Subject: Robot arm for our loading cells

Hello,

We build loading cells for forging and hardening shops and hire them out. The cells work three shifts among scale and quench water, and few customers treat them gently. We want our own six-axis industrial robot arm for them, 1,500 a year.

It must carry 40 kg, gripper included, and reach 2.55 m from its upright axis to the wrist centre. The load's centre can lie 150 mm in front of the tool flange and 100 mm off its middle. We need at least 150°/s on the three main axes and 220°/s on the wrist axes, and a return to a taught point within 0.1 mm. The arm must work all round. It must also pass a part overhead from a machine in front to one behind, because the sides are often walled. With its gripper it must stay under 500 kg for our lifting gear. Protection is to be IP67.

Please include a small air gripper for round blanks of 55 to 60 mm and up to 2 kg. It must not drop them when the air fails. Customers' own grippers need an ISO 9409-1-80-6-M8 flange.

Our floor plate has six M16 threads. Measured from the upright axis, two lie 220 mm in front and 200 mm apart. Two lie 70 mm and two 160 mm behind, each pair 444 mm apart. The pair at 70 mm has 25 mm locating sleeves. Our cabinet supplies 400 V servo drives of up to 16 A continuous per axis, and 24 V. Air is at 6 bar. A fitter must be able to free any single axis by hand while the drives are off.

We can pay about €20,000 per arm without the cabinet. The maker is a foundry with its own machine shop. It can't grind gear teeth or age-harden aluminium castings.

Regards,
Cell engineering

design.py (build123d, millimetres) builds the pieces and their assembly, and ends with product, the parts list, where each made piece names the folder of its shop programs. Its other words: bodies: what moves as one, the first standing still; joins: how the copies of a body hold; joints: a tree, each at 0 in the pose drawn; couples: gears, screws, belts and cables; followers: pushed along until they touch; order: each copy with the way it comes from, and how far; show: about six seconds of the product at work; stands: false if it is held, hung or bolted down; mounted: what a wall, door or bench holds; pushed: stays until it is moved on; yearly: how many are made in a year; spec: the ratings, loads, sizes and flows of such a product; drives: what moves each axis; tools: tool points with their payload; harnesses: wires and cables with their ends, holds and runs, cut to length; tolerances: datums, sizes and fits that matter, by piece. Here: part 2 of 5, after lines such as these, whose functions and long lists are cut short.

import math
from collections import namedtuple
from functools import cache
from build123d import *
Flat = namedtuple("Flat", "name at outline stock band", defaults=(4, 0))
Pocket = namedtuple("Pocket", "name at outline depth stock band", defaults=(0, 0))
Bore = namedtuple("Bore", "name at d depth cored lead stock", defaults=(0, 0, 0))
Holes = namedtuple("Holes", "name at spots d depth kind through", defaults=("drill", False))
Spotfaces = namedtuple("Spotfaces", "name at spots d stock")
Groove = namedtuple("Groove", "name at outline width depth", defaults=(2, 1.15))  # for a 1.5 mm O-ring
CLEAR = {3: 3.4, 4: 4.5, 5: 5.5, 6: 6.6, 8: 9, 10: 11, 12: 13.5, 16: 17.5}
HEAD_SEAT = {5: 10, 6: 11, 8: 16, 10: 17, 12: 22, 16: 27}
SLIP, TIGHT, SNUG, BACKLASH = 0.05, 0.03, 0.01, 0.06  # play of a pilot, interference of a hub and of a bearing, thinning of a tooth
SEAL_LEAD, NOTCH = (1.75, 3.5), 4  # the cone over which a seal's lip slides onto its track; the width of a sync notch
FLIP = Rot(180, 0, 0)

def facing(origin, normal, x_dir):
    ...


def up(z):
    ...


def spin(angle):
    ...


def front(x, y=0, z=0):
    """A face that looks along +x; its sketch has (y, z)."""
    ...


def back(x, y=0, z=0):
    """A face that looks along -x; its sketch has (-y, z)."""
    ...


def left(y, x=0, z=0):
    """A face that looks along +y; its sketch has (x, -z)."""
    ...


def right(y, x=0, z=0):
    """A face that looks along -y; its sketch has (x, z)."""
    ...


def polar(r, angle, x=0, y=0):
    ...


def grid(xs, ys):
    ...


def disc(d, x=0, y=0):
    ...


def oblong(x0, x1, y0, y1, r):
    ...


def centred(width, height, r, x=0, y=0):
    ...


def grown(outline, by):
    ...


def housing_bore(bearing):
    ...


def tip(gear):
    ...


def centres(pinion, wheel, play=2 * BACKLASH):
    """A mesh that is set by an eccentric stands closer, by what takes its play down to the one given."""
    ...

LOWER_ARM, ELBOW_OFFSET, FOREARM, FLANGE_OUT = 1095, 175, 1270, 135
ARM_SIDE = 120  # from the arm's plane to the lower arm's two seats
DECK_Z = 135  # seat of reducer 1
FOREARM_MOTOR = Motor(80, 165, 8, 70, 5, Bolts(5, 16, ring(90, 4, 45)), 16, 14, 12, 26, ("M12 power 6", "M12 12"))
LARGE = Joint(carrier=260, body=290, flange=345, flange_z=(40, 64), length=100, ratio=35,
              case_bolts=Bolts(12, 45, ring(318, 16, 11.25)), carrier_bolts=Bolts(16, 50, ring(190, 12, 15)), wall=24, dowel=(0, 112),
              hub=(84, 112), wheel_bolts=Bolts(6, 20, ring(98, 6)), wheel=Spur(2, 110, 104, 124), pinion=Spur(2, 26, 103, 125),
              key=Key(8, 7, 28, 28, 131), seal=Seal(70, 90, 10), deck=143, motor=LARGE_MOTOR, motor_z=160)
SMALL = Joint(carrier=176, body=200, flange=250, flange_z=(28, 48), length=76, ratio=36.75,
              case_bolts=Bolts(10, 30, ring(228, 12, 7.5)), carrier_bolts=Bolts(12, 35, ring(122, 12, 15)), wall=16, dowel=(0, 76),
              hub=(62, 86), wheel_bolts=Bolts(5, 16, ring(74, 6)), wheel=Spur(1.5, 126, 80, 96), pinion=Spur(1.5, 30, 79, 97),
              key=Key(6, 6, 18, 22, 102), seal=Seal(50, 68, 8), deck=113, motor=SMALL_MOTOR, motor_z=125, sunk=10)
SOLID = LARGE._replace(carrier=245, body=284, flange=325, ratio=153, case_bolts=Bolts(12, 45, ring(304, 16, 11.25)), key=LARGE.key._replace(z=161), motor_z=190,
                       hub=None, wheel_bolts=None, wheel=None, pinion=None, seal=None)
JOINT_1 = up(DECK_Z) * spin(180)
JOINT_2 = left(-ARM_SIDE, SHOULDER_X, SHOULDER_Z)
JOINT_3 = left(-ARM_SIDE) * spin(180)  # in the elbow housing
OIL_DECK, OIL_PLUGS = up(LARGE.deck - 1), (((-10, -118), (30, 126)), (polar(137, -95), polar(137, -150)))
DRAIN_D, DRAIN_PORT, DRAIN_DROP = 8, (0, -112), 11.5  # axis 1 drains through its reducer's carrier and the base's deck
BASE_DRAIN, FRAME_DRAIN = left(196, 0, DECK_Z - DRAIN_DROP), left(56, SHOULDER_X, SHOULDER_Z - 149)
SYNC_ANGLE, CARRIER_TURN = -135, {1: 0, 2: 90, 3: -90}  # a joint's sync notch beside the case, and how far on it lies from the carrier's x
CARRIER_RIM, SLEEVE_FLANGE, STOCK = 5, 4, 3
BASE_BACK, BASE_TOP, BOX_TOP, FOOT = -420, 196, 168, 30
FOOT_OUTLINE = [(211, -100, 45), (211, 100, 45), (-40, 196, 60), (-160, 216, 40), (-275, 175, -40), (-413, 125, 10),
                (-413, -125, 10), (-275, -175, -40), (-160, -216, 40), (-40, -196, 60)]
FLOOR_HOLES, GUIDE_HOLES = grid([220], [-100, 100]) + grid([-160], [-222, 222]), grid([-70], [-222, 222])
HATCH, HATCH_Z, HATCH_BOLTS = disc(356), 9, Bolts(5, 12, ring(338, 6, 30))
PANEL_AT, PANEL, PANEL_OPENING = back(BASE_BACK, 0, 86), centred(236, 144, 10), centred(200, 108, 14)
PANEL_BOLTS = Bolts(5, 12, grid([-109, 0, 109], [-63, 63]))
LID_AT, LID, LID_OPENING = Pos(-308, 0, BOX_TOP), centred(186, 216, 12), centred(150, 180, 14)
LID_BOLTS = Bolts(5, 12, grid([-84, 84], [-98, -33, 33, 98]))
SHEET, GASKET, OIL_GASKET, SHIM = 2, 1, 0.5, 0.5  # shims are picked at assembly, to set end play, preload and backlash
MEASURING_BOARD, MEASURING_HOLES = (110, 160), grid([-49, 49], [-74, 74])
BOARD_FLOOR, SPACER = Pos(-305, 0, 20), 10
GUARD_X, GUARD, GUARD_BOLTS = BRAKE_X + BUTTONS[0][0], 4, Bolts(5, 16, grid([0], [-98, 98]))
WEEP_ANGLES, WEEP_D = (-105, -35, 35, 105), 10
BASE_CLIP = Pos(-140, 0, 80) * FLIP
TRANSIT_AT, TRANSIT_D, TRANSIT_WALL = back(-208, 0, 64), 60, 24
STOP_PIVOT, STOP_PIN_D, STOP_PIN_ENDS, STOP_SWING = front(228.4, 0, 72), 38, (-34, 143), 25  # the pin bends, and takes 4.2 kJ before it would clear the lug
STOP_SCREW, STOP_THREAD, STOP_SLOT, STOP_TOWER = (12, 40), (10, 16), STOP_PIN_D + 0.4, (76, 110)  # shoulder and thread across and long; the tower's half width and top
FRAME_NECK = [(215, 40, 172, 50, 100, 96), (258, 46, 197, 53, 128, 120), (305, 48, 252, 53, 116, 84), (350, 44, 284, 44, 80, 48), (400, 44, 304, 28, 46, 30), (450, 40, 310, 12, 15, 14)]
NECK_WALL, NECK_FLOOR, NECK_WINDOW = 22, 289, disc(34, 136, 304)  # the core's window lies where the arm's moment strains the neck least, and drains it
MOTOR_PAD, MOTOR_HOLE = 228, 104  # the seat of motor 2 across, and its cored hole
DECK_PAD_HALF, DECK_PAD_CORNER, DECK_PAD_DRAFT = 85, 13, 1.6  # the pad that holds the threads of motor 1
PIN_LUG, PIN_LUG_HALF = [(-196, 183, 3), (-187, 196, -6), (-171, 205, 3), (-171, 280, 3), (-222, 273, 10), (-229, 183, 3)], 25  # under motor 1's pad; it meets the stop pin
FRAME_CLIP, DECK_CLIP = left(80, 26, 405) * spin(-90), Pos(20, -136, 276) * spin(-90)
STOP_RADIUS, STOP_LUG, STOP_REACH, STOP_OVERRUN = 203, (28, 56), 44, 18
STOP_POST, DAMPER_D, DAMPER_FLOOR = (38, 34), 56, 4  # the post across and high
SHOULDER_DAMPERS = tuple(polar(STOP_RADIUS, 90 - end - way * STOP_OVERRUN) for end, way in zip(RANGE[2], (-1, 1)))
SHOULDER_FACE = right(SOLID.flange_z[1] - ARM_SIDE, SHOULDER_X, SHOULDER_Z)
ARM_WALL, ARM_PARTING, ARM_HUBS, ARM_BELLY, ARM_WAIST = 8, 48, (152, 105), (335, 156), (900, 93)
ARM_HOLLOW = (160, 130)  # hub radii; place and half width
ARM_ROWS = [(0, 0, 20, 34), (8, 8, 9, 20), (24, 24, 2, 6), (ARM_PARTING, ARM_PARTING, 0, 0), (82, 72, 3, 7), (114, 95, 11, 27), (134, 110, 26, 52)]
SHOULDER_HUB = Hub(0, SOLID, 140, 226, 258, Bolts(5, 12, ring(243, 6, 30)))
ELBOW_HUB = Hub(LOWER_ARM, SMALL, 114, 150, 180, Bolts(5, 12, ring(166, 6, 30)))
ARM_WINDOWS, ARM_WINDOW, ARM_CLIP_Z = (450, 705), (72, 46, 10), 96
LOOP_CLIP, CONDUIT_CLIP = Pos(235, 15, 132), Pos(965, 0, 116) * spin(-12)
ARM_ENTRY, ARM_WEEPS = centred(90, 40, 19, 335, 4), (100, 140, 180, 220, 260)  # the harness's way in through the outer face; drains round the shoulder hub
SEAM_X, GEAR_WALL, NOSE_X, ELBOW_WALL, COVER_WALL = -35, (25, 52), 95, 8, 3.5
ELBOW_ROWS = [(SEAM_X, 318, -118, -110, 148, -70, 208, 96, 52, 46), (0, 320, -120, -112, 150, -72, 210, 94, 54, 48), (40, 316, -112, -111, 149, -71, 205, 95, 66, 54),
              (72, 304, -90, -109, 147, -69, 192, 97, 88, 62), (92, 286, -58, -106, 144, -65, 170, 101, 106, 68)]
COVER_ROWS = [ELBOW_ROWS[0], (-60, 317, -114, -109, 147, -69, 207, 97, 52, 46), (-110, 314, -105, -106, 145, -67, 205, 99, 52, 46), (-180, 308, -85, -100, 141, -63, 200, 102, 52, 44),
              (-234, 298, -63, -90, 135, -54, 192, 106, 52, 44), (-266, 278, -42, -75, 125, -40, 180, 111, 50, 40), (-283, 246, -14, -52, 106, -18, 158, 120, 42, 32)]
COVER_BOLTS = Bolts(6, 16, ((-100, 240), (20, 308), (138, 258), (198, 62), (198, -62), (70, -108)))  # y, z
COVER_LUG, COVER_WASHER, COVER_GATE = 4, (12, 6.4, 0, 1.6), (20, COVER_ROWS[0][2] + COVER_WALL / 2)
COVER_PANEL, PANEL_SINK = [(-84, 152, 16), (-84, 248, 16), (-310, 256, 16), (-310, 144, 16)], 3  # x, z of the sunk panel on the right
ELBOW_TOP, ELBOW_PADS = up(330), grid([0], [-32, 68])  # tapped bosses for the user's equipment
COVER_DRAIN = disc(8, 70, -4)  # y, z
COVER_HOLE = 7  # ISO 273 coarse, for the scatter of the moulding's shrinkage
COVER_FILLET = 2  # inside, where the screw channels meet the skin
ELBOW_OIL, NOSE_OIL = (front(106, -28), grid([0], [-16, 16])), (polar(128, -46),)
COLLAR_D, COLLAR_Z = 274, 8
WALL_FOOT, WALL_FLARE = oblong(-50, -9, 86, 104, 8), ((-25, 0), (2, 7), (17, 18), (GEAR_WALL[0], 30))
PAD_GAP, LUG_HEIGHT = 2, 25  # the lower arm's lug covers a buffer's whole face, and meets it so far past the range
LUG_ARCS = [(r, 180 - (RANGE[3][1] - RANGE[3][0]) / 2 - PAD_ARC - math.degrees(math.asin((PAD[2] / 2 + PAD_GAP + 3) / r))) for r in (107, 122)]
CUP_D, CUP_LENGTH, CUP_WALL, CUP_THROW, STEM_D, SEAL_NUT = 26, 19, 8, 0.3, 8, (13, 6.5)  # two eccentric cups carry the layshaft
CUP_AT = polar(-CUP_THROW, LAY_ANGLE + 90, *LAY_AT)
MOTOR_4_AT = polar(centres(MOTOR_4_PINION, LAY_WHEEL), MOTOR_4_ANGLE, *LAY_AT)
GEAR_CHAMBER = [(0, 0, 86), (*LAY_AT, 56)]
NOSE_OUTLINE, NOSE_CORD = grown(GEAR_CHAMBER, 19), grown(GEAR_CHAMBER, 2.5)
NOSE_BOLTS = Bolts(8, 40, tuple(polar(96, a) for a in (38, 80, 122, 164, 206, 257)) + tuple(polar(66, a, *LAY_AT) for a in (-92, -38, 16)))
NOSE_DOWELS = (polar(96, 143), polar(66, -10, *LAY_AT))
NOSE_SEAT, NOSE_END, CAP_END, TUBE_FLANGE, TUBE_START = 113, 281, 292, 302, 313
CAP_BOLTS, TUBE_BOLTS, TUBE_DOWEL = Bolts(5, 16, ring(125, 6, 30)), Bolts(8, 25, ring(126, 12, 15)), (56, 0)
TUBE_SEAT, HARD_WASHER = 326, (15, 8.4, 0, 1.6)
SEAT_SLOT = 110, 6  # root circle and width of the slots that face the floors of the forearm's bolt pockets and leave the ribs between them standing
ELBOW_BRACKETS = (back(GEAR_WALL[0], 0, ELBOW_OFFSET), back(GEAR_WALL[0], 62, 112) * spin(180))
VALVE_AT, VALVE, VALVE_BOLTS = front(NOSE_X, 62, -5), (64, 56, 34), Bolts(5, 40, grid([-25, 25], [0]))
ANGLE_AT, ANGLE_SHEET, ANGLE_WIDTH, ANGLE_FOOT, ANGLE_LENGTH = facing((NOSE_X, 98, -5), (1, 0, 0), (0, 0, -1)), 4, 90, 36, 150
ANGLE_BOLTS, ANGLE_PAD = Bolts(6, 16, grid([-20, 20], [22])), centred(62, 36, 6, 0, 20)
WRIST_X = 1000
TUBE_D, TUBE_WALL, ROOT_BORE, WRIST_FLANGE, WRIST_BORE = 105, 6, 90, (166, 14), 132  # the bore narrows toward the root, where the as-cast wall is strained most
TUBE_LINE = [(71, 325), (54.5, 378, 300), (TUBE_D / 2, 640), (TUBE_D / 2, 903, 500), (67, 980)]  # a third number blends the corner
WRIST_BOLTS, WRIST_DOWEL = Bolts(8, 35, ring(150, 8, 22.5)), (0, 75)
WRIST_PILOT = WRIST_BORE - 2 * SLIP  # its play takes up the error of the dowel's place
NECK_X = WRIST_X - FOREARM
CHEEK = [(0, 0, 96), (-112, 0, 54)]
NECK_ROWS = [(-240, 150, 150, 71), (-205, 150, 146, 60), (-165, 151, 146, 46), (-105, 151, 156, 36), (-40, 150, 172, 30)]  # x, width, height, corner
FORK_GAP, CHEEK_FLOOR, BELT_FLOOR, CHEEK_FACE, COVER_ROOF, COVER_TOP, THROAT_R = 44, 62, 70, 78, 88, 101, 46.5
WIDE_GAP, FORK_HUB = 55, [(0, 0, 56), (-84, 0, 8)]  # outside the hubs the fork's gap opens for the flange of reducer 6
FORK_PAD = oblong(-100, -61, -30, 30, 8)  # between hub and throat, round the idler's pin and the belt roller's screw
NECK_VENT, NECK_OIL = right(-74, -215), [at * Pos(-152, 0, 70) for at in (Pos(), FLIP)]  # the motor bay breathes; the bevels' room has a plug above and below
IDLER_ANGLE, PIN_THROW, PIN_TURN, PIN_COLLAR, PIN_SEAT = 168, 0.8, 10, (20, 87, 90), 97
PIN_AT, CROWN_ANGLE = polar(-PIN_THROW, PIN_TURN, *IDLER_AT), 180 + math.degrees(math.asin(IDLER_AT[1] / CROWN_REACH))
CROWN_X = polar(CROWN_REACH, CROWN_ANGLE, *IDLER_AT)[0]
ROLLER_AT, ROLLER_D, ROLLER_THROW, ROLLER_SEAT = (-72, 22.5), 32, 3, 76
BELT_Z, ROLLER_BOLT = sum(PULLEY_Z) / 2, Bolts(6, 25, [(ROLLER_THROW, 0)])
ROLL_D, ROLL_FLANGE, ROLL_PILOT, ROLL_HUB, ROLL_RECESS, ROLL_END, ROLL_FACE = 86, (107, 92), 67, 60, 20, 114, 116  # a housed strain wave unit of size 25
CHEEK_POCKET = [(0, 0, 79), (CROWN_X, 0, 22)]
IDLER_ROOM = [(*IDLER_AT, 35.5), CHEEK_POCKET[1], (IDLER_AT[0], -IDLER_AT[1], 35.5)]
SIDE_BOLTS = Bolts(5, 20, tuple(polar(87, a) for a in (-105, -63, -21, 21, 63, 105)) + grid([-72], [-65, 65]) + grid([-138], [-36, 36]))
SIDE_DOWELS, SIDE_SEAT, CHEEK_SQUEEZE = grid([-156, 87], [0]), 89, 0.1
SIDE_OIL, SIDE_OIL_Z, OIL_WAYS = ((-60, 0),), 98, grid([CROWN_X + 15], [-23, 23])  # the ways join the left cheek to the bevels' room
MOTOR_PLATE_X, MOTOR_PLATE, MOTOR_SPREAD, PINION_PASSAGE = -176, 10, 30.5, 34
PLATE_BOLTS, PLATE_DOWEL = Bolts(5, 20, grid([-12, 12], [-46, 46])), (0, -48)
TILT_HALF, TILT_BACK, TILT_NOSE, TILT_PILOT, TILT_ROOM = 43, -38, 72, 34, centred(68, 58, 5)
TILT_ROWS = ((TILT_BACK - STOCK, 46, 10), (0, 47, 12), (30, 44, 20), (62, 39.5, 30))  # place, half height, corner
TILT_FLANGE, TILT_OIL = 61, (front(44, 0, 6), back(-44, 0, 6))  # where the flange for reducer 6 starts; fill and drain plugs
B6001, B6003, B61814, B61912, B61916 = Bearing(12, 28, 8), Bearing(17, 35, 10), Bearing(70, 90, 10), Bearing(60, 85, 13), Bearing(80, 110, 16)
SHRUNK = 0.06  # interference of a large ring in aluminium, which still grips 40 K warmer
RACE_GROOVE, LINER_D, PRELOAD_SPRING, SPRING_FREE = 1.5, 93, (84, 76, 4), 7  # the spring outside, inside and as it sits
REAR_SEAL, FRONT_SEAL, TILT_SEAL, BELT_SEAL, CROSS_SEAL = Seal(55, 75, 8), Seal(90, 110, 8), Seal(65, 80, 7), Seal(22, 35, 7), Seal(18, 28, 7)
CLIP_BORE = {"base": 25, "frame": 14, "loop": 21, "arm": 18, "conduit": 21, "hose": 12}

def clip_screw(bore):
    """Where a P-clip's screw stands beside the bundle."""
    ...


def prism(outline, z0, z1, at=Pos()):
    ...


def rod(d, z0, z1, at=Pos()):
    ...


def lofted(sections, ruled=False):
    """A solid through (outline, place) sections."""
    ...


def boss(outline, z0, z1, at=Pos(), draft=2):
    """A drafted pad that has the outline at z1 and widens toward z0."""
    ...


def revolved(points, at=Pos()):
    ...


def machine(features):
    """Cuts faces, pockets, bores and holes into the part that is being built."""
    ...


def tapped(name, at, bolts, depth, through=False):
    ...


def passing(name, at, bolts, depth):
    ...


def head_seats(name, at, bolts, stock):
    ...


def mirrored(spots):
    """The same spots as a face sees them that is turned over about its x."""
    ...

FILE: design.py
def sync_notch(at, r0, r1, depth=3):
    """Along +x. Each joint has one on either link: a gauge plate drops into both only where the axis stands at zero"""
    return Pocket("sync notch", at, [(r1, 0, NOTCH / 2), (r0, 0, NOTCH / 2)], depth)


def setting_slot(thread):
    """Across the stem of an eccentric, in line with its throw."""
    return Pocket("setting slot", up(thread["z0"]), [(5, 0, 1.25), (-5, 0, 1.25)], 2)


# ---------------------------------------------------------------- What the main joints ask of their castings
def motor_place(j):
    return Pos(centres(j.pinion, j.wheel) if j.wheel else 0, 0, j.motor_z)


def seat_hole(j):
    """The cored hole in the middle of a carrier's seat."""
    return (j.seal or LARGE.seal).shaft + 42


def oil_cuts(at, spots, stock=12, wall=13):
    return [Spotfaces("oil plug seats", at, spots, 22, stock), Holes("oil plugs", at, spots, 10, wall, "tap", True)]


def drain_cuts(at, depth, threaded):
    return [Holes("drain passage", at, [(0, 0)], DRAIN_D, depth), Holes("drain plug", at, [(0, 0)], 10, threaded, "tap")]


def carrier_cuts(j, at):
    """Seat, bolt ring and dowel for a reducer's carrier."""
    return [Flat("rim of the carrier seat", at * up(CARRIER_RIM), disc(j.carrier + 26), band=30),
            Bore("carrier seat", at * up(CARRIER_RIM), j.carrier, CARRIER_RIM, seat_hole(j) - 2, lead=1, stock=STOCK + 1),
            passing("carrier bolts", at, j.carrier_bolts, j.wall + STOCK),
            Holes("carrier dowel", at, [j.dowel], 8, 10, "ream"),
            head_seats("carrier bolt seats", at * up(-j.wall) * FLIP, j.carrier_bolts, STOCK + 1)]


def gearcase_cuts(j, at):
    """Seats for a reducer's case on one side and for the motor on the other; with a hollow reducer, also for the sleeve's seal."""
    case, motor, deck = at * up(j.flange_z[1]) * FLIP, at * motor_place(j), at * up(j.deck - 11) * FLIP
    seat = [Bore("reducer pilot", case, j.body, j.length - j.flange_z[1] + 2, j.body - 8, lead=1),
            Holes("reducer bolts", case, mirrored(j.case_bolts.spots), j.case_bolts.d, j.case_bolts.length - j.flange_z[1] + j.flange_z[0] + j.sunk + 3, "tap"),
            tapped("motor bolts", motor, j.motor.bolts, j.motor.bolts.length - j.motor.plate + 3)]
    if j is SOLID:
        return [*seat, Flat("face for motor 2", motor, disc(MOTOR_PAD + 6), STOCK + 1.5, band=68), Bore("motor pilot", motor, j.motor.pilot, j.motor.spigot + 1, MOTOR_HOLE, lead=1)]
    return [*seat, Pocket("motor face", motor, centred(j.motor.square - 10, j.motor.square + 24, 11), 0, STOCK + 1.5),
            Bore("pinion room", motor, tip(j.pinion) + 8, j.motor_z - j.length - 1.5),
            Bore("motor pilot", motor, j.motor.pilot, j.motor.spigot + 1, tip(j.pinion) + 8, lead=1),
            Bore("seal face", deck, j.seal.outside + 8, 0, j.seal.shaft - 4, stock=3),
            Bore("sleeve passage", deck, j.seal.shaft + 6, 18, j.seal.shaft - 4),
            Bore("seal seat", deck, j.seal.outside, j.seal.width, j.seal.shaft + 6, lead=1)]


def oil_room(j, at):
    """The cored room for a reducer's pilot and its first gears, open at both ends."""
    r, mouth = j.body / 2 - 4, j.flange_z[1] - STOCK - 1
    wide = r + 3 if j is SMALL else j.flange / 2 - 7
    if j is SOLID:
        roof = [(wide, 121, 10), (88, 158), (MOTOR_HOLE / 2, 175), (MOTOR_HOLE / 2, j.motor_z + STOCK + 1)]
    else:
        roof = [(wide, j.deck - 13, 10 if j is LARGE else 3), *((j.seal.shaft / 2 - 1, z) for z in (j.deck - 13, j.deck + 2 * STOCK + 1))]
    return revolved([(0, mouth), (r, mouth), (r, j.length + 0.5), (wide, j.length + 0.5, 2), *roof, (0, roof[-1][1])], at)


def clip_cuts(at, bore, through=False):
    """A seat and a thread for a P-clip."""
    return [Bore("clip seat", at * Pos(*clip_screw(bore)), 34, 0, stock=4), Holes("clip screw", at, [clip_screw(bore)], 6, 12 + through, "tap", through)]


# ---------------------------------------------------------------- Base
@cache
def base_body():
    with BuildPart() as raw:
        add(boss(grown(FOOT_OUTLINE, -1), -STOCK, FOOT))
        add(revolved([(0, FOOT - 5), (218, FOOT - 5), (218, FOOT + 1), (204, FOOT + 2, 10), (187, BASE_TOP + STOCK), (0, BASE_TOP + STOCK)]))
        add(lofted([(oblong(BASE_BACK - STOCK + inset / 8, -120, inset - 130, 130 - inset, 10), up(z)) for z, inset in ((FOOT - 5, 0), (160, 5), (BOX_TOP + STOCK, 14))], ruled=True))
        add(boss(oblong(170, 234, -STOP_TOWER[0], STOP_TOWER[0], 8), FOOT - 5, STOP_TOWER[1]))  # tower of the stop pin
        for angle in (-60, 60, -125, 125):  # ribs
            add(lofted([(oblong(170, reach, -half, half, 4), spin(angle) * up(z)) for z, reach, half in ((FOOT - 5, 222, 9), (170, 188, 5))], ruled=True))
    return raw.part


@cache
def base_room():
    under, hole = DECK_Z - LARGE.wall - STOCK, 62
    with BuildPart() as room:
        add(revolved([(0, -STOCK - 1), (160, -STOCK - 1), (160, 24), (195, 24, 6), (186, under + 6, 10), (150, under + 6), (140, under), (hole, under, 8), (hole, DECK_Z + CARRIER_RIM + STOCK),
                      (140, DECK_Z + CARRIER_RIM + STOCK), (142, DECK_Z - 2), (177, DECK_Z - 2, 6), (178, BASE_TOP + STOCK + 1), (0, BASE_TOP + STOCK + 1)]))
        add(prism(oblong(-114, 114, 12, 152, 10), BASE_BACK + 16, TRANSIT_AT.position.X, front(0)))
        add(rod(TRANSIT_D + 14, -TRANSIT_WALL, -4, TRANSIT_AT), mode=Mode.SUBTRACT)
        add(rod(TRANSIT_D, -TRANSIT_WALL - 1, 1, TRANSIT_AT))
        add(prism(PANEL_OPENING, -20, STOCK + 1, PANEL_AT))
        add(prism(LID_OPENING, -20, STOCK + 1, LID_AT))
        add([prism(oblong(174, 210, -100, 100, 4), 20, DECK_Z - 10), rod(26, 159, 200, front(0, 0, STOP_PIVOT.position.Z))], mode=Mode.SUBTRACT)  # behind the stop pin
        add(boss(disc(26, *clip_screw(CLIP_BORE["base"])), -42, STOCK, BASE_CLIP, 4), mode=Mode.SUBTRACT)
        add([boss(disc(11, *spot), -10, 2, BOARD_FLOOR, 8) for spot in MEASURING_HOLES], mode=Mode.SUBTRACT)
    return room.part


def stop_fans():
    """The two fans in which the stop pin swings; at either end it lies against a flank above the pivot and one below."""
    r, tail = STOP_SLOT / 2, -STOP_PIN_ENDS[0]
    x, y = polar(r - 9, STOP_SWING, *polar(tail, STOP_SWING - 90))
    return [(0, 0, r), *((*polar(110, 90 + way * STOP_SWING), r) for way in (-1, 1))], [(0, 0, r), (-x, y, 9), (0, -14, tail - 7), (x, y, 9)]


def base_cuts():
    return [Flat("sole", FLIP, [(x, y, r + 4) for x, y, r in FOOT_OUTLINE if r > 0], band=235),
            Bore("hatch recess", FLIP, 2 * HATCH[0][2] + 4, HATCH_Z, 316),
            tapped("hatch screws", up(HATCH_Z) * FLIP, HATCH_BOLTS, 11.5),
            Holes("floor bolts", FLIP, FLOOR_HOLES + GUIDE_HOLES, 18, FOOT + 1, through=True),
            *(Pocket("seat of a locating sleeve", FLIP, disc(25, *spot), 12) for spot in GUIDE_HOLES),
            *clip_cuts(BASE_CLIP, CLIP_BORE["base"]),
            Flat("collar", up(BASE_TOP), disc(380), band=16),
            *carrier_cuts(LARGE, JOINT_1),
            sync_notch(JOINT_1 * up(BASE_TOP - DECK_Z) * spin(SYNC_ANGLE), 176, 189),
            Holes("drain port", JOINT_1, [DRAIN_PORT], DRAIN_D, DRAIN_DROP + DRAIN_D / 2), *drain_cuts(BASE_DRAIN, BASE_DRAIN.position.Y + DRAIN_PORT[1], 14),
            *(Holes("weep hole", spin(angle) * front(196, 0, DECK_Z - 2.5 + WEEP_D / 2), [(0, 0)], WEEP_D, 26) for angle in WEEP_ANGLES),
            Flat("lid face", LID_AT, oblong(-118, 112, -126, 126, 10), band=45),
            tapped("lid screws", LID_AT, LID_BOLTS, 10.5),
            tapped("guard screws", LID_AT * Pos(GUARD_X, 0), GUARD_BOLTS, 10.5),
            Spotfaces("board seats", BOARD_FLOOR, MEASURING_HOLES, 13, 3),
            Holes("board spacers", BOARD_FLOOR, MEASURING_HOLES, 3, 8, "tap"),
            Flat("panel face", PANEL_AT, oblong(-140, 140, -92, 90, 5), 5, band=45),
            tapped("panel screws", PANEL_AT, PANEL_BOLTS, 10.5),
            *(Pocket("stop pin slot", STOP_PIVOT, fan, STOP_SLOT, 9) for fan in stop_fans()),
            Spotfaces("seat of the screw's shoulder", STOP_PIVOT * up(-STOP_SCREW[1]), [(0, 0)], STOP_SCREW[0], 2),
            Holes("stop pin screw", STOP_PIVOT * up(-STOP_SCREW[1]), [(0, 0)], STOP_THREAD[0], STOP_THREAD[1] + 2.5, "tap")]


def make_base():
    with BuildPart() as base:
        add(base_body())
        add(base_room(), mode=Mode.SUBTRACT)
        machine(base_cuts())
    return base.part


# ---------------------------------------------------------------- Frame
def frame_neck(wall=0):
    """It spreads to both sides, so that it stands on the wall of the drum below and not on its roof alone."""
    sections = []
    for z, x0, x1, r, to_left, to_right in FRAME_NECK[1:4] if wall else FRAME_NECK:
        x, corner = x0 + r + (x1 - x0 - 2 * r) / 3, 0.9 * r
        sections.append((grown([(x0 + r, 0, r), (x, corner - to_right, corner), (x1 - r, 0, r), (x, to_left - corner, corner)], -wall), up(z)))
    return lofted(sections)


def frame_drum(j, at):
    r, mouth = j.flange / 2, j.flange_z[1] - STOCK
    if j is SOLID:
        roof = [(r + 5, 131, 22), (MOTOR_PAD / 2 + 1, 163, 8), (MOTOR_PAD / 2, j.motor_z + STOCK)]
    else:
        roof = [(r + 5, j.deck - 1, 22), (j.seal.outside / 2 + 8, j.deck + 2), (j.seal.outside / 2 + 6, j.deck + 2 * STOCK)]
    return revolved([(0, mouth), (r + 2, mouth), *roof, (0, roof[-1][1])], at)


@cache
def frame_body():
    j, offset = LARGE, centres(LARGE.pinion, LARGE.wheel)
    with BuildPart() as raw:
        add([frame_drum(LARGE, JOINT_1), frame_drum(SOLID, JOINT_2), frame_neck()])
        flank_of_pad = oblong(-offset - DECK_PAD_HALF, -offset + DECK_PAD_HALF, DECK_Z + 92, DECK_Z + j.motor_z + STOCK + 1.5, DECK_PAD_CORNER)
        add(lofted([(grown(flank_of_pad, by), right(y)) for y, by in ((-92, -10), (-84, -DECK_PAD_DRAFT), (0, 0), (84, -DECK_PAD_DRAFT), (92, -10))], ruled=True))
        for x, y in SHOULDER_DAMPERS:  # ears with the stop posts of axis 2
            ear = [(x, y, 23), (0.8 * x, 0.8 * y, 36)]
            add(lofted([(grown(ear, by), SHOULDER_FACE * up(z)) for z, by in ((-62, -4), (j.flange_z[1] - ARM_SIDE, 2), (STOCK - 1, 0))], ruled=True))
            add([boss(disc(STOP_POST[0], x, y), 0, STOP_POST[1], SHOULDER_FACE), boss(disc(STOP_POST[0] + 1, x, y), STOCK - 1, 5, SHOULDER_FACE, 45)])
        add(boss(disc(26, *clip_screw(CLIP_BORE["frame"])), -FRAME_CLIP.position.Y, STOCK, FRAME_CLIP, 3))
        add(lofted([(grown(PIN_LUG, by), right(y)) for y, by in ((-PIN_LUG_HALF, 0), (0, 0.8), (PIN_LUG_HALF, 0))], ruled=True))
    return raw.part


@cache
def frame_room():
    with BuildPart() as room:
        add(frame_neck(NECK_WALL))
        add([rod(500, 0, NECK_FLOOR), rod(SOLID.flange + 12, -100, 300, JOINT_2)], mode=Mode.SUBTRACT)
        add(prism(NECK_WINDOW, -130, -20, right(0)))
        add([oil_room(LARGE, JOINT_1), oil_room(SOLID, JOINT_2)])
        add(boss(disc(20, *clip_screw(CLIP_BORE["loop"])), -8, -22, DECK_CLIP, 20), mode=Mode.SUBTRACT)
    return room.part


def frame_cuts():
    return [Flat("face for reducer 1", JOINT_1 * up(LARGE.flange_z[1]) * FLIP, disc(LARGE.flange + 10), 8, band=40),
            *gearcase_cuts(LARGE, JOINT_1),
            Flat("face for reducer 2", SHOULDER_FACE, disc(SOLID.flange + 10), 8, band=40),
            *gearcase_cuts(SOLID, JOINT_2),
            *oil_cuts(JOINT_1 * OIL_DECK, OIL_PLUGS[0]), *oil_cuts(JOINT_2 * OIL_DECK, OIL_PLUGS[1], 16, 15),
            Spotfaces("drain plug seat", FRAME_DRAIN, [(0, 0)], 20, 34), *drain_cuts(FRAME_DRAIN, 58, 10),
            *(sync_notch(at * spin(SYNC_ANGLE) * up(j.flange_z[1]) * FLIP, j.flange / 2 - 1.5, j.flange / 2 + 4.5) for j, at in ((LARGE, JOINT_1), (SOLID, JOINT_2))),
            Holes("damper screws", SHOULDER_FACE * up(STOP_POST[1]), SHOULDER_DAMPERS, 8, 14, "tap"),
            *clip_cuts(FRAME_CLIP, CLIP_BORE["frame"]), Bore("room for the clip's eye", DECK_CLIP, 34, 0, stock=4), *clip_cuts(DECK_CLIP, CLIP_BORE["loop"])]


def make_frame():
    with BuildPart() as frame:
        add(frame_body())
        add(frame_room(), mode=Mode.SUBTRACT)
        machine(frame_cuts())
    return frame.part


# ---------------------------------------------------------------- Lower arm
def arm_clip(x):
    """The harness clip behind a core window."""
    return Pos(x, 0, ARM_CLIP_Z) * FLIP * Pos(0, -clip_screw(CLIP_BORE["arm"])[1])


ARM_EARTH = Pos(ARM_WINDOWS[0] + 22, 0, ARM_CLIP_Z) * FLIP


def arm_skin(wall=0):
    """The beam and both hubs as one loft from the inner face to the outer; with a wall, the room inside."""
    sections = []
    for z2, z3, hubs, beam in ARM_ROWS:
        sink = wall * (ARM_PARTING - z2) / abs(ARM_PARTING - ARM_ROWS[0 if z2 < ARM_PARTING else -1][0])
        x, y = ARM_WAIST[0], ARM_WAIST[1] - beam + 300
        outline = [(0, 0, ARM_HUBS[0] - hubs), (x, -y, -300), (LOWER_ARM, 0, ARM_HUBS[1] - hubs), (x, y, -300),
                   (ARM_BELLY[0], ARM_BELLY[1] - beam - 160, 160), (ARM_HOLLOW[0], ARM_HOLLOW[1] - beam + 120, -120)]
        sections.append((grown(outline, abs(sink) / 3 - wall), up(z2 + sink) * Rot(0, math.degrees(math.atan2(z2 - z3, LOWER_ARM)), 0)))
    return lofted(sections)


@cache
def lower_arm_body():
    with BuildPart() as raw:
        add(arm_skin())
        for hub in (SHOULDER_HUB, ELBOW_HUB):
            add(boss(disc(hub.joint.carrier + 18, hub.x), 36, -CARRIER_RIM - STOCK))
            add(boss(disc(hub.cover + 4, hub.x), 62, hub.top + STOCK, draft=6))
        add(boss(centred(*STOP_LUG, 6, STOP_RADIUS), 6, -STOP_REACH))
        add(boss([(*polar(r, 180 + side * arc, LOWER_ARM), 3) for side in (-1, 1) for r, arc in LUG_ARCS[::-side]], 6, -LUG_HEIGHT, draft=1.5))
        add([boss(disc(24, *clip_screw(CLIP_BORE[name])), -16, STOCK, at, 10) for name, at in (("loop", LOOP_CLIP), ("conduit", CONDUIT_CLIP))])
    return raw.part


@cache
def lower_arm_room():
    with BuildPart() as room:
        add(arm_skin(ARM_WALL))
        for hub in (SHOULDER_HUB, ELBOW_HUB):
            add(boss(disc(hub.joint.carrier - 4, hub.x), -2, hub.joint.wall + STOCK, draft=30), mode=Mode.SUBTRACT)
            add(boss(disc(hub.cover, hub.x), hub.top + 4, hub.top - 19, draft=20), mode=Mode.SUBTRACT)
            add([prism(disc(seat_hole(hub.joint), hub.x), -CARRIER_RIM - STOCK - 1, 40), prism(disc(hub.opening, hub.x), 70, hub.top + STOCK + 1)])
        add([prism(centred(*ARM_WINDOW, x), -2, 20) for x in ARM_WINDOWS])
        add([boss(disc(18, x), 140, ARM_CLIP_Z - 2, draft=8) for x in ARM_WINDOWS], mode=Mode.SUBTRACT)
        add(boss(disc(12), -30, 2, ARM_EARTH, 3), mode=Mode.SUBTRACT)
    return room.part


def lower_arm_cuts():
    cuts = []
    for n, hub in ((2, SHOULDER_HUB), (3, ELBOW_HUB)):
        top, seat, r = Pos(hub.x, 0, hub.top), Pos(hub.x, 0) * FLIP, hub.joint.carrier / 2
        cuts += [*carrier_cuts(hub.joint, seat), sync_notch(seat * spin(SYNC_ANGLE + CARRIER_TURN[n]) * up(CARRIER_RIM), r + 5, r + 11),
                 Flat("cover face", top, disc(hub.cover + 8), band=24), tapped("cover screws", top, hub.bolts, 10.5)]
    return cuts + [Spotfaces("harness clip seats", up(ARM_CLIP_Z) * FLIP, grid(ARM_WINDOWS, [0]), 22, 3),
                   Spotfaces("clip screw recesses", up(118), grid(ARM_WINDOWS, [0]), 12, 18),
                   Holes("harness clip screws", up(118), grid(ARM_WINDOWS, [0]), 6, 118 - ARM_CLIP_Z, "tap", True),
                   Spotfaces("earth seat", ARM_EARTH, [(0, 0)], 22, 3), Holes("earth screw", ARM_EARTH, [(0, 0)], 5, 10.5, "tap"),
                   *clip_cuts(LOOP_CLIP, CLIP_BORE["loop"], True), *clip_cuts(CONDUIT_CLIP, CLIP_BORE["conduit"], True), Pocket("harness entry", up(129), ARM_ENTRY, 14),
                   *(Holes("weep hole", spin(angle) * front(ARM_HUBS[0] + 1, 0, ARM_PARTING), [(0, 0)], WEEP_D, ARM_WALL + 3, through=True) for angle in ARM_WEEPS)]


def make_lower_arm():
    with BuildPart() as arm:
        add(lower_arm_body())
        add(lower_arm_room(), mode=Mode.SUBTRACT)
        machine(lower_arm_cuts())
    return arm.part


# ---------------------------------------------------------------- Elbow housing, its nose and its cover
def elbow_section(row, wall=0):
    """Two blocks, the lower one set off to the left, blended into one outline."""
    x, top, bottom, upper_right, upper_left, lower_right, lower_left, ledge, crown, r = row
    outline = [(lower_left - r, bottom + r, r), (lower_left - r, 150 - ledge, r), (upper_left + 50, 166, -50), (upper_left - crown, top - crown, crown),
               (upper_right + crown, top - crown, crown), (upper_right + 30, ledge + 34, 30), (lower_right - 20, ledge - 20, -20), (lower_right + 20, bottom + 20, 20)]
    return grown(outline, -wall), front(x)


def elbow_drum(gap=0):
    """The barrel round reducer 3."""
    j, r = SMALL, COLLAR_D / 2 + gap
    return revolved([(0, COLLAR_Z - STOCK), (r, COLLAR_Z - STOCK), (r, j.length + 2 + gap, 8), (j.body / 2 + 10 + gap, j.length + 6 + gap, 5), (j.body / 2 + 8 + gap, j.deck + gap, 8),
                     (j.seal.outside / 2 + 8, j.deck + 2 + gap), (j.seal.outside / 2 + 6, j.deck + 2 * STOCK), (0, j.deck + 2 * STOCK)], JOINT_3)


def elbow_motor_pad():
    j = SMALL
    pad = centred(j.motor.square - 12, j.motor.square + 2, 14, centres(j.pinion, j.wheel))
    return lofted([(grown(pad, by), JOINT_3 * up(z)) for z, by in ((j.length - 6, -10), (j.deck - 15, 0), (j.motor_z + STOCK, 0))], ruled=True)


def on_axis_4(outline):
    return [(y, z + ELBOW_OFFSET, r) for y, z, r in outline]


@cache
def elbow_body():
    with BuildPart() as raw:
        add([lofted([elbow_section(row) for row in rows]) for rows in (ELBOW_ROWS[:2], ELBOW_ROWS[1:])])
        add(boss(on_axis_4(grown(NOSE_OUTLINE, -1)), 80, NOSE_X + STOCK, front(0)))
        add([boss(centred(VALVE[0] + 14, 30, 6, 5), -10, STOCK, VALVE_AT), boss(ANGLE_PAD, -10, STOCK, ANGLE_AT)])
        add([elbow_drum(), elbow_motor_pad(), *(boss(disc(30, *spot), -14, STOCK, ELBOW_TOP, 8) for spot in ELBOW_PADS)])
    return raw.part


@cache
def elbow_room():
    rows = [(SEAM_X - 1, *ELBOW_ROWS[0][1:]), *ELBOW_ROWS[1:3], (66, *ELBOW_ROWS[3][1:]), (82, *ELBOW_ROWS[4][1:])]
    with BuildPart() as room:
        add(lofted([elbow_section(row, ELBOW_WALL) for row in rows]))
        add([elbow_drum(), elbow_motor_pad(), lofted([(grown(WALL_FOOT, by), front(x)) for x, by in WALL_FLARE])], mode=Mode.SUBTRACT)
        add(prism([(70, 110, 62), (150, 140, 30), (110, 205, 30), (0, 175, 104), (-100, 160, 30), (-100, 100, 30)], GEAR_WALL[0] - STOCK, NOSE_X, front(0)), mode=Mode.SUBTRACT)
        add([prism(disc(20, *spot), SEAM_X - 10, SEAM_X + 26, front(0)) for spot in COVER_BOLTS.spots], mode=Mode.SUBTRACT)
        add([prism(on_axis_4(disc(20, *spot)), NOSE_X - 36, NOSE_X, front(0)) for spot in NOSE_BOLTS.spots[-3:-1]], mode=Mode.SUBTRACT)
        add([prism(disc(20, *spot), -26, 0, ELBOW_TOP) for spot in ELBOW_PADS], mode=Mode.SUBTRACT)
        add([oil_room(SMALL, JOINT_3), rod(SMALL.flange - 2, COLLAR_Z - STOCK - 1, SMALL.flange_z[1] - STOCK, JOINT_3)])
        add([prism(on_axis_4(grown(GEAR_CHAMBER, -STOCK)), GEAR_WALL[1] + STOCK, NOSE_X + STOCK + 1, front(0)), rod(62, 10, 60, front(0, 0, ELBOW_OFFSET))])
    return room.part


def bearing_seat(name, at, bearing, shim=0):
    """A blind seat whose floor stays clear of the inner ring."""
    return [Bore(name, at, housing_bore(bearing), bearing.width + shim, lead=0.5), Bore("relief under the " + name, at * up(-bearing.width - shim), bearing.outside - 6, 1)]


def cup_cuts(at, recess):
    """The seat of an eccentric cup, and behind it that of its nut."""
    return [Bore("cup seat", at, CUP_D, CUP_LENGTH, lead=0.5), Holes("cup stem", at * up(-CUP_LENGTH), [(0, 0)], STEM_D + 0.2, CUP_WALL, through=True),
            Spotfaces("seat of the cup's nut", at * up(-CUP_LENGTH - CUP_WALL) * FLIP, [(0, 0)], 20, recess)]


def elbow_cuts():
    wall, floor, face = back(GEAR_WALL[0], 0, ELBOW_OFFSET), front(GEAR_WALL[1], 0, ELBOW_OFFSET), front(NOSE_X, 0, ELBOW_OFFSET)
    motor, collar = wall * Pos(-MOTOR_4_AT[0], MOTOR_4_AT[1]), JOINT_3 * up(COLLAR_Z) * FLIP
    return [Flat("collar", collar, disc(COLLAR_D + 4), band=20),
            Bore("face for reducer 3", collar, SMALL.flange + 4, SMALL.flange_z[1] - COLLAR_Z, SMALL.body - 8),
            *gearcase_cuts(SMALL, JOINT_3),
            sync_notch(collar * spin(-SYNC_ANGLE), SMALL.flange / 2, COLLAR_D / 2 + 2),
            *oil_cuts(*ELBOW_OIL),
            Pocket("face for the nose", face, grown(NOSE_OUTLINE, 2), 0, 24, band=28),
            Pocket("gear chamber", face, GEAR_CHAMBER, NOSE_X - GEAR_WALL[1]),
            Bore("shaft passage", floor, 70, GEAR_WALL[1] - GEAR_WALL[0] + STOCK + 1, 62),
            Bore("room for the spring", floor, B61912.outside + 0.5, B61912.width + PRELOAD_SPRING[2], 70), Bore("liner seat", floor, LINER_D, B61912.width, B61912.outside, lead=0.5),
            *cup_cuts(floor * Pos(*CUP_AT), STOCK + 1),
            Holes("motor shaft passage", floor, [MOTOR_4_AT], 18, GEAR_WALL[1] - GEAR_WALL[0] + STOCK, through=True),
            tapped("nose bolts", face, NOSE_BOLTS, 22),
            Holes("nose dowels", face, NOSE_DOWELS, 8, 10, "ream"),
            Pocket("valve seat", VALVE_AT, centred(VALVE[0] + 14, 40, 11), 0, 4),
            tapped("valve screws", VALVE_AT, VALVE_BOLTS, 8),
            Pocket("seat of the hose bracket", ANGLE_AT, grown(ANGLE_PAD, 5), 0, 4), tapped("hose bracket screws", ANGLE_AT, ANGLE_BOLTS, 14, True),
            Pocket("face for motor 4", wall, [(20, -16, 24), (30, 50, 11), (-124, 33, 11), (-124, -33, 11)], 0, 4),
            Pocket("face for the harness bracket", wall, [(-48, -22, 11), (-124, -33, 11), (-80, -120, 11), (-48, -120, 11)], 0, 4),
            Bore("motor 4 pilot", motor, FOREARM_MOTOR.pilot, FOREARM_MOTOR.spigot + 1, lead=0.5),
            Bore("rear seal seat", wall, REAR_SEAL.outside, REAR_SEAL.width, 70, lead=0.5),
            tapped("motor 4 screws", motor, FOREARM_MOTOR.bolts, 9.5),
            *(Holes("bracket screws", at, PLATE_BOLTS.spots[1::2], 5, 9.5, "tap") for at in ELBOW_BRACKETS),
            Spotfaces("relief for the cover's gate mark", back(SEAM_X + 0.5, *COVER_GATE), [(0, 0)], 10, 0.5),
            Holes("cover screws", back(SEAM_X), [(-y, z) for y, z in COVER_BOLTS.spots], COVER_BOLTS.d, 14, "tap"),
            Spotfaces("equipment bosses", ELBOW_TOP, ELBOW_PADS, 32, STOCK + 1), Holes("equipment threads", ELBOW_TOP, ELBOW_PADS, 8, 11, "tap")]


def make_elbow_housing():
    with BuildPart() as housing:
        add(elbow_body())
        add(elbow_room(), mode=Mode.SUBTRACT)
        machine(elbow_cuts())
    return housing.part

@cache
def cover_body(wall=0):
    """The elbow cover's outside with its panel and screw channels; with a wall, the room under it."""
    first, *middle, last = COVER_ROWS
    rows = [(first[0] + bool(wall), *first[1:]), *middle[:-1], (middle[-1][0] + wall / 2, *middle[-1][1:]), (last[0] + wall, *last[1:])]
    with BuildPart() as shell:
        skin = lofted([elbow_section(row, wall) for row in rows])
        add(skin)
        for (y, z), way in zip(COVER_BOLTS.spots, (180, 90, 0, 0, 0, 270)):
            ends = ((last[0] - 5, 11.5 + wall), (first[0] - COVER_LUG + 2 * wall, 7 + wall))
            add(lofted([(oblong(-half, 45, -half, half, 5 if wall else 3), front(x, y, z) * spin(way)) for x, half in ends], ruled=True), mode=Mode.SUBTRACT)
            if wall:
                fillet(shell.edges(Select.NEW).filter_by_position(Axis.X, last[0], first[0]), COVER_FILLET)
        add(prism(grown(COVER_PANEL, wall), 70, 120, right(0)) - skin.moved(Pos(0, PANEL_SINK, 0)), mode=Mode.SUBTRACT)
    return shell.part


def cover_holes():
    return [prism(disc(COVER_HOLE, *spot), SEAM_X - COVER_LUG, SEAM_X, front(0)) for spot in COVER_BOLTS.spots] + [prism(COVER_DRAIN, 0, COVER_WALL, front(COVER_ROWS[-1][0]))]


def make_elbow_cover():
    with BuildPart() as cover:
        add(cover_body())
        add(cover_body(COVER_WALL), mode=Mode.SUBTRACT)
        add(elbow_drum(1.5), mode=Mode.SUBTRACT)
        add(cover_holes(), mode=Mode.SUBTRACT)
    return cover.part


@cache
def nose_body():
    with BuildPart() as raw:
        add(lofted([(grown(NOSE_OUTLINE, by), up(z)) for z, by in ((NOSE_X - STOCK, 0.5), (102, -0.2), (111, -1.6), (118, -5.5), (123, -14))]))
        add(revolved([(0, 112), [(100, 112), (97, 135), (91, 175), (81, 230), (70, NOSE_END + STOCK)], (0, NOSE_END + STOCK)]))
    return raw.part


def nose_room():
    return revolved([(0, NOSE_X - STOCK - 1), (68, NOSE_X - STOCK - 1), (68, 110, 6), (74, 122, 8), (72, 180, 30), (62, 246, 8), (51, 256), (51, NOSE_END + STOCK + 1), (0, NOSE_END + STOCK + 1)])


def nose_cuts():
    face = up(NOSE_X) * FLIP
    return [Flat("joint face", face, [(x, -y, r + 2) for x, y, r in NOSE_OUTLINE]),
            *cup_cuts(Pos(*CUP_AT) * face, 115),
            Groove("O-ring groove", face, [(x, -y, r) for x, y, r in NOSE_CORD]),
            Holes("nose bolts", face, mirrored(NOSE_BOLTS.spots), CLEAR[8], NOSE_SEAT - NOSE_X, through=True),
            Holes("dowels", face, mirrored(NOSE_DOWELS), 8, 10.5, "ream"),
            Flat("face for the cap", up(NOSE_END), disc(146), band=24),
            Bore("O-ring recess", up(NOSE_END), B61916.outside + 5.4, 1.6, 102),
            Bore("front bearing seat", up(NOSE_END - 1.6), B61916.outside - SHRUNK, B61916.width - 1.6, 102, lead=0.5),
            tapped("cap screws", up(NOSE_END), CAP_BOLTS, 11),
            head_seats("bolt recesses", up(NOSE_SEAT), NOSE_BOLTS, 85),
            Spotfaces("oil plug seat", up(NOSE_SEAT), NOSE_OIL, 17, 14), Holes("oil plug", face, mirrored(NOSE_OIL), 10, NOSE_SEAT - NOSE_X + 3, "tap")]


def make_nose():
    with BuildPart() as nose:
        add(nose_body())
        add(nose_room(), mode=Mode.SUBTRACT)
        machine(nose_cuts())
    return nose.part


# ---------------------------------------------------------------- Forearm
def forearm_body(stock=0):
    """The tube with a pilot at each end; stock lies on the faces that are turned."""
    rim, seat = WRIST_FLANGE[0] / 2 + stock, WRIST_X - WRIST_FLANGE[1] - stock
    rear, fore, edge = (90 - SLIP) / 2 + stock, WRIST_PILOT / 2 + stock, 0.5
    return revolved([(0, TUBE_START - 4 - stock), (rear - edge, TUBE_START - 4 - stock), (rear, TUBE_START - 4 + edge - stock), (rear, TUBE_START - 1.6 * stock),
                     (TUBE_LINE[0][0], TUBE_START - stock), *TUBE_LINE, (TUBE_LINE[-1][0], seat), (rim, seat + 0.3 * stock), (rim, WRIST_X + stock), (fore, WRIST_X + 1.6 * stock),
                     (fore, WRIST_X + 4 - edge + stock), (fore - edge, WRIST_X + 4 + stock), (0, WRIST_X + 4 + stock)])


def forearm_room(past=1):
    bore = [(ROOT_BORE / 2, 372, 40), (ROOT_BORE / 2, TUBE_LINE[2][1]), *((r - TUBE_WALL, *rest) for r, *rest in TUBE_LINE[3:])]
    return revolved([(0, TUBE_START - 4 - past), (39, TUBE_START - 4 - past), (39, 335, 20), *bore, (62, WRIST_X), (62, WRIST_X + 4 + past), (0, WRIST_X + 4 + past)])


def forearm_cuts():
    rear = up(TUBE_START) * FLIP
    return [Holes("bolt pockets", up(TUBE_SEAT + SEAT_SLOT[1] + 70), TUBE_BOLTS.spots, HEAD_SEAT[TUBE_BOLTS.d], 70, through=True),
            passing("shaft bolts", rear, TUBE_BOLTS, TUBE_SEAT - TUBE_START), Holes("shaft dowel", rear, mirrored([TUBE_DOWEL]), 6, 8.5, "ream"),
            passing("wrist bolts", up(WRIST_X), WRIST_BOLTS, WRIST_FLANGE[1]), Holes("wrist dowel", up(WRIST_X), [WRIST_DOWEL], 6, 8, "ream")]


def forearm_seats():
    root, width, half = SEAT_SLOT[0] / 2, SEAT_SLOT[1], HEAD_SEAT[TUBE_BOLTS.d] / 2
    floor = facing((root, 0, TUBE_SEAT + width / 2), (1, 0, 0), (0, 1, 0))
    return [Pocket("bolt seat", spin(math.degrees(math.atan2(y, x))) * floor, [(half, 0, width / 2), (-half, 0, width / 2)], 0, 2 * half + 1) for x, y in TUBE_BOLTS.spots]


def make_forearm():
    with BuildPart() as tube:
        add(forearm_body())
        add(forearm_room(), mode=Mode.SUBTRACT)
        machine([*forearm_seats(), *forearm_cuts()])
    return tube.part


# ---------------------------------------------------------------- Wrist
def drafted(x, y, r):
    """A rounded rectangle of these half sizes whose sides fall away from a parting at y = 0."""
    inset = x - r - (y - r) * math.tan(math.radians(2.5))
    return [(inset, r - y, r), (x - r, 0, r), (inset, y - r, r), (-inset, y - r, r), (r - x, 0, r), (-inset, r - y, r)]


def gap_section(waist, mouth):
    return Face(Wire.make_polygon([(0, y, z) for y, z in ((waist, 0), (mouth, 110), (-mouth, 110), (-waist, 0), (-mouth, -110), (mouth, -110))]))


def fork_gap():
    """The room between the cheeks: it opens upward and downward, is narrower between the hubs, and ends in the throat's ridge."""
    with BuildPart() as gap:
        extrude(gap_section(WIDE_GAP, WIDE_GAP + 2), amount=170, both=True)
        add([prism(outline, -60, 60, right(0)) for outline in (FORK_HUB, FORK_PAD)], mode=Mode.SUBTRACT)
        extrude(gap_section(FORK_GAP - STOCK, FORK_GAP), amount=170, both=True)
        add(prism([(CROWN_X, 0, THROAT_R), (-232, 130, 50), (-232, -130, 50)], -60, 60, right(0)), mode=Mode.SUBTRACT)
    return gap.part


@cache
def fork_body():
    r = WRIST_FLANGE[0] / 2
    with BuildPart() as raw:
        add(lofted([(drafted(width / 2, height / 2, corner), front(x)) for x, width, height, corner in NECK_ROWS]))
        add(revolved([(0, NECK_X - STOCK), (r, NECK_X - STOCK), (r, NECK_X + 34, 10), (r - 16, NECK_X + 56), (0, NECK_X + 56)], front(0)))
        add(lofted([(grown(CHEEK, by), left(y)) for y, by in ((-CHEEK_FACE - 8, -0.8), (0, 2.5), (CHEEK_FACE + 8, -0.8))]))
        with BuildSketch(Plane.YZ.offset(-190)):  # draft on the cover faces
            Polygon((CHEEK_FACE + 5, 0), (CHEEK_FACE + 2, -110), (100, -110), (100, 110), (CHEEK_FACE + 2, 110), align=None)
            mirror(about=Plane.YZ)
        extrude(amount=300, mode=Mode.SUBTRACT)
        add(fork_gap(), mode=Mode.SUBTRACT)
    return raw.part


def fork_room():
    with BuildPart() as room:
        add(prism([(CROWN_X, 0, 40.5), (MOTOR_PLATE_X - 8, 32.5, 8), (MOTOR_PLATE_X - 8, -32.5, 8)], -49, 49, right(0)))
        add(revolved([(57, NECK_X), (70, NECK_X), (70, MOTOR_PLATE_X + 22), (57, MOTOR_PLATE_X + 8)], front(0)), mode=Mode.SUBTRACT)  # land for the gasket
        add(rod(WRIST_BORE - 6, NECK_X - STOCK - 1, MOTOR_PLATE_X - STOCK, front(0)))
        for side in (left(0), right(0)):
            add([prism(grown(CHEEK_POCKET, -STOCK), CHEEK_FLOOR + STOCK, CHEEK_FACE + 6, side), rod(TILT_SEAL.outside - 2 * STOCK, -1, CHEEK_FACE, side)])
        add(boss(disc(46, CROWN_X), CHEEK_FLOOR, BELT_FLOOR + STOCK, right(0)), mode=Mode.SUBTRACT)
    return room.part


def fork_cuts():
    neck, ledge = back(NECK_X), back(MOTOR_PLATE_X + OIL_GASKET)
    cuts = [Flat("joint face", neck, disc(WRIST_FLANGE[0] + 4), band=24),
            Bore("motor room", neck, WRIST_BORE, MOTOR_PLATE_X + OIL_GASKET - NECK_X, 80, lead=1),
            tapped("wrist bolts", neck, WRIST_BOLTS, 21), Holes("wrist dowel", neck, [WRIST_DOWEL], 6, 8.5, "ream"),
            tapped("motor plate screws", ledge, PLATE_BOLTS, 11.5), Holes("motor plate dowel", ledge, [PLATE_DOWEL], 6, 8, "ream"),
            Spotfaces("vent seat", NECK_VENT, [(0, 0)], 20, 8), Holes("vent", NECK_VENT, [(0, 0)], 10, 12, "tap", True),
            *(cut for at in NECK_OIL for cut in (Spotfaces("oil plug seat", at, [(0, 0)], 20, 10), *drain_cuts(at, 36, 10)))]
    for side, level in ((left(0), CHEEK_FLOOR), (right(0), BELT_FLOOR)):
        face, floor, first = side * up(CHEEK_FACE), side * up(CHEEK_FLOOR), side * Pos(CROWN_X, 0, level)
        if level == CHEEK_FLOOR:
            floors = [Pocket("floor of the gear pocket", floor, grown(CHEEK_POCKET, -6), 0, STOCK + 0.5, band=58), Holes("idler pin", floor, [PIN_AT], STEM_D, 10.5, "ream"),
                      Holes("oil ways", floor * up(STOCK), OIL_WAYS, DRAIN_D, 17, through=True)]
        else:
            floors = [Pocket("face for the seal", first, [(8, 0, 24), (0, 0, 20.5)], 0, STOCK + 0.5), Bore("face round the trunnion", floor, 100, 0, TILT_SEAL.outside - 2 * STOCK, stock=STOCK + 0.5),
                      Spotfaces("roller seat", floor, [ROLLER_AT], 27, STOCK + 0.5), tapped("roller screw", floor * Pos(*ROLLER_AT), ROLLER_BOLT, 12.5)]
        cuts += [Flat("cover face", face, grown(CHEEK, 3), 7), Pocket("gear pocket", face, CHEEK_POCKET, CHEEK_FACE - level, band=6), *floors,
                 Bore("tilt seal seat", floor, TILT_SEAL.outside, CHEEK_FLOOR - FORK_GAP + 6, TILT_SEAL.outside - 2 * STOCK),
                 Bore("tilt bearing seat", floor, housing_bore(B61814), B61814.width + SHIM, TILT_SEAL.outside, lead=0.5),
                 Bore("hub passage", first, B6003.outside - 2.4, level - 48), Bore("inner bearing seat", first, housing_bore(B6003), level - CHEEK_FLOOR + B6003.width, B6003.outside - 3, lead=0.5),
                 tapped("cover screws", face, SIDE_BOLTS, 10.5), Holes("cover dowels", face, SIDE_DOWELS, 6, 8, "ream")]
    return [*cuts, *(Pocket("inner faces of the fork", at, oblong(CROWN_X + THROAT_R + 2, 72, -FORK_GAP, FORK_GAP, 11), 0.5, FORK_HUB[0][2] + 2, band=12) for at in (Pos(), FLIP)),
            sync_notch(up(CHEEK[0][2] + 2) * spin(-90), WIDE_GAP - 1, WIDE_GAP + 8, 4)]


def make_wrist_fork():
    with BuildPart() as fork:
        add(fork_body())
        add(fork_room(), mode=Mode.SUBTRACT)
        machine(fork_cuts())
    return fork.part


@cache
def side_cover_body():
    with BuildPart() as raw:
        add(lofted([(grown(CHEEK, by), up(z)) for z, by in ((CHEEK_FACE - STOCK, 0), (86, -1), (95, -6), (COVER_TOP, -18))]))
        add(boss(disc(118), COVER_TOP - 2, COVER_TOP + 3, draft=45))
    return raw.part


def side_cover_room():
    return revolved([(0, CHEEK_FACE - STOCK - 1), (52, CHEEK_FACE - STOCK - 1), (48, COVER_TOP - 5, 6), (0, COVER_TOP - 5)])


def side_cover_cuts(geared):
    """Both covers come from one casting; the one over the gears has the idler pin's seat and an oil plug."""
    joint, (collar, _, sunk) = CHEEK_FACE + OIL_GASKET - CHEEK_SQUEEZE, PIN_COLLAR
    face, roof = up(joint) * FLIP, up(COVER_ROOF) * FLIP
    cuts = [Flat("joint face", face, grown(CHEEK, 3), 4.5), Pocket("gear pocket", face, [(-45, 0, 32), *IDLER_ROOM], COVER_ROOF - joint),
            *bearing_seat("outer bearing seat", roof * Pos(CROWN_X, 0), B6001, SHIM),
            passing("cover screws", face, SIDE_BOLTS, SIDE_SEAT - joint), Holes("dowels", face, SIDE_DOWELS, 6, 8, "ream"), head_seats("screw recesses", up(SIDE_SEAT), SIDE_BOLTS, COVER_TOP - SIDE_SEAT)]
    return cuts + geared * [Bore("recess for the pin's collar", Pos(*PIN_AT) * roof, collar + 1, sunk - COVER_ROOF), Holes("idler pin", Pos(*PIN_AT, sunk) * FLIP, [(0, 0)], STEM_D, COVER_TOP - sunk, "ream", True),
                            Spotfaces("seat of the pin's nut", up(PIN_SEAT), [PIN_AT], 20, 8),
                            Spotfaces("oil plug seat", up(SIDE_OIL_Z), SIDE_OIL, 17, 8), Holes("oil plug", up(SIDE_OIL_Z), SIDE_OIL, 10, SIDE_OIL_Z - COVER_ROOF + 0.5, "tap", True)]


def make_side_cover(geared):
    with BuildPart() as cover:
        add(side_cover_body())
        add(side_cover_room(), mode=Mode.SUBTRACT)
        machine(side_cover_cuts(geared))
    return cover.part


@cache
def tilt_body():
    """Along z, the axis of the flange; y is axis 5."""
    with BuildPart() as raw:
        add(lofted([(drafted(high, 39.5, r), up(z)) for z, high, r in TILT_ROWS]))
        add(revolved([(0, 36), (38, 36), (42.5, 48, 10), (42.5, TILT_FLANGE - 1, 3), (ROLL_FLANGE[0] / 2, TILT_FLANGE), (ROLL_FLANGE[0] / 2, TILT_NOSE + STOCK), (0, TILT_NOSE + STOCK)]))
        add([boss(disc(66), 30, TILT_HALF + STOCK, side) for side in (left(0), right(0))])
    return raw.part


def tilt_room():
    with BuildPart() as room:
        add([prism(TILT_ROOM, TILT_BACK - STOCK - 1, 37), boss(disc(55), 50, 36, draft=12), rod(ROLL_PILOT - 2 * STOCK, 50, TILT_NOSE + STOCK + 1)])
    return room.part
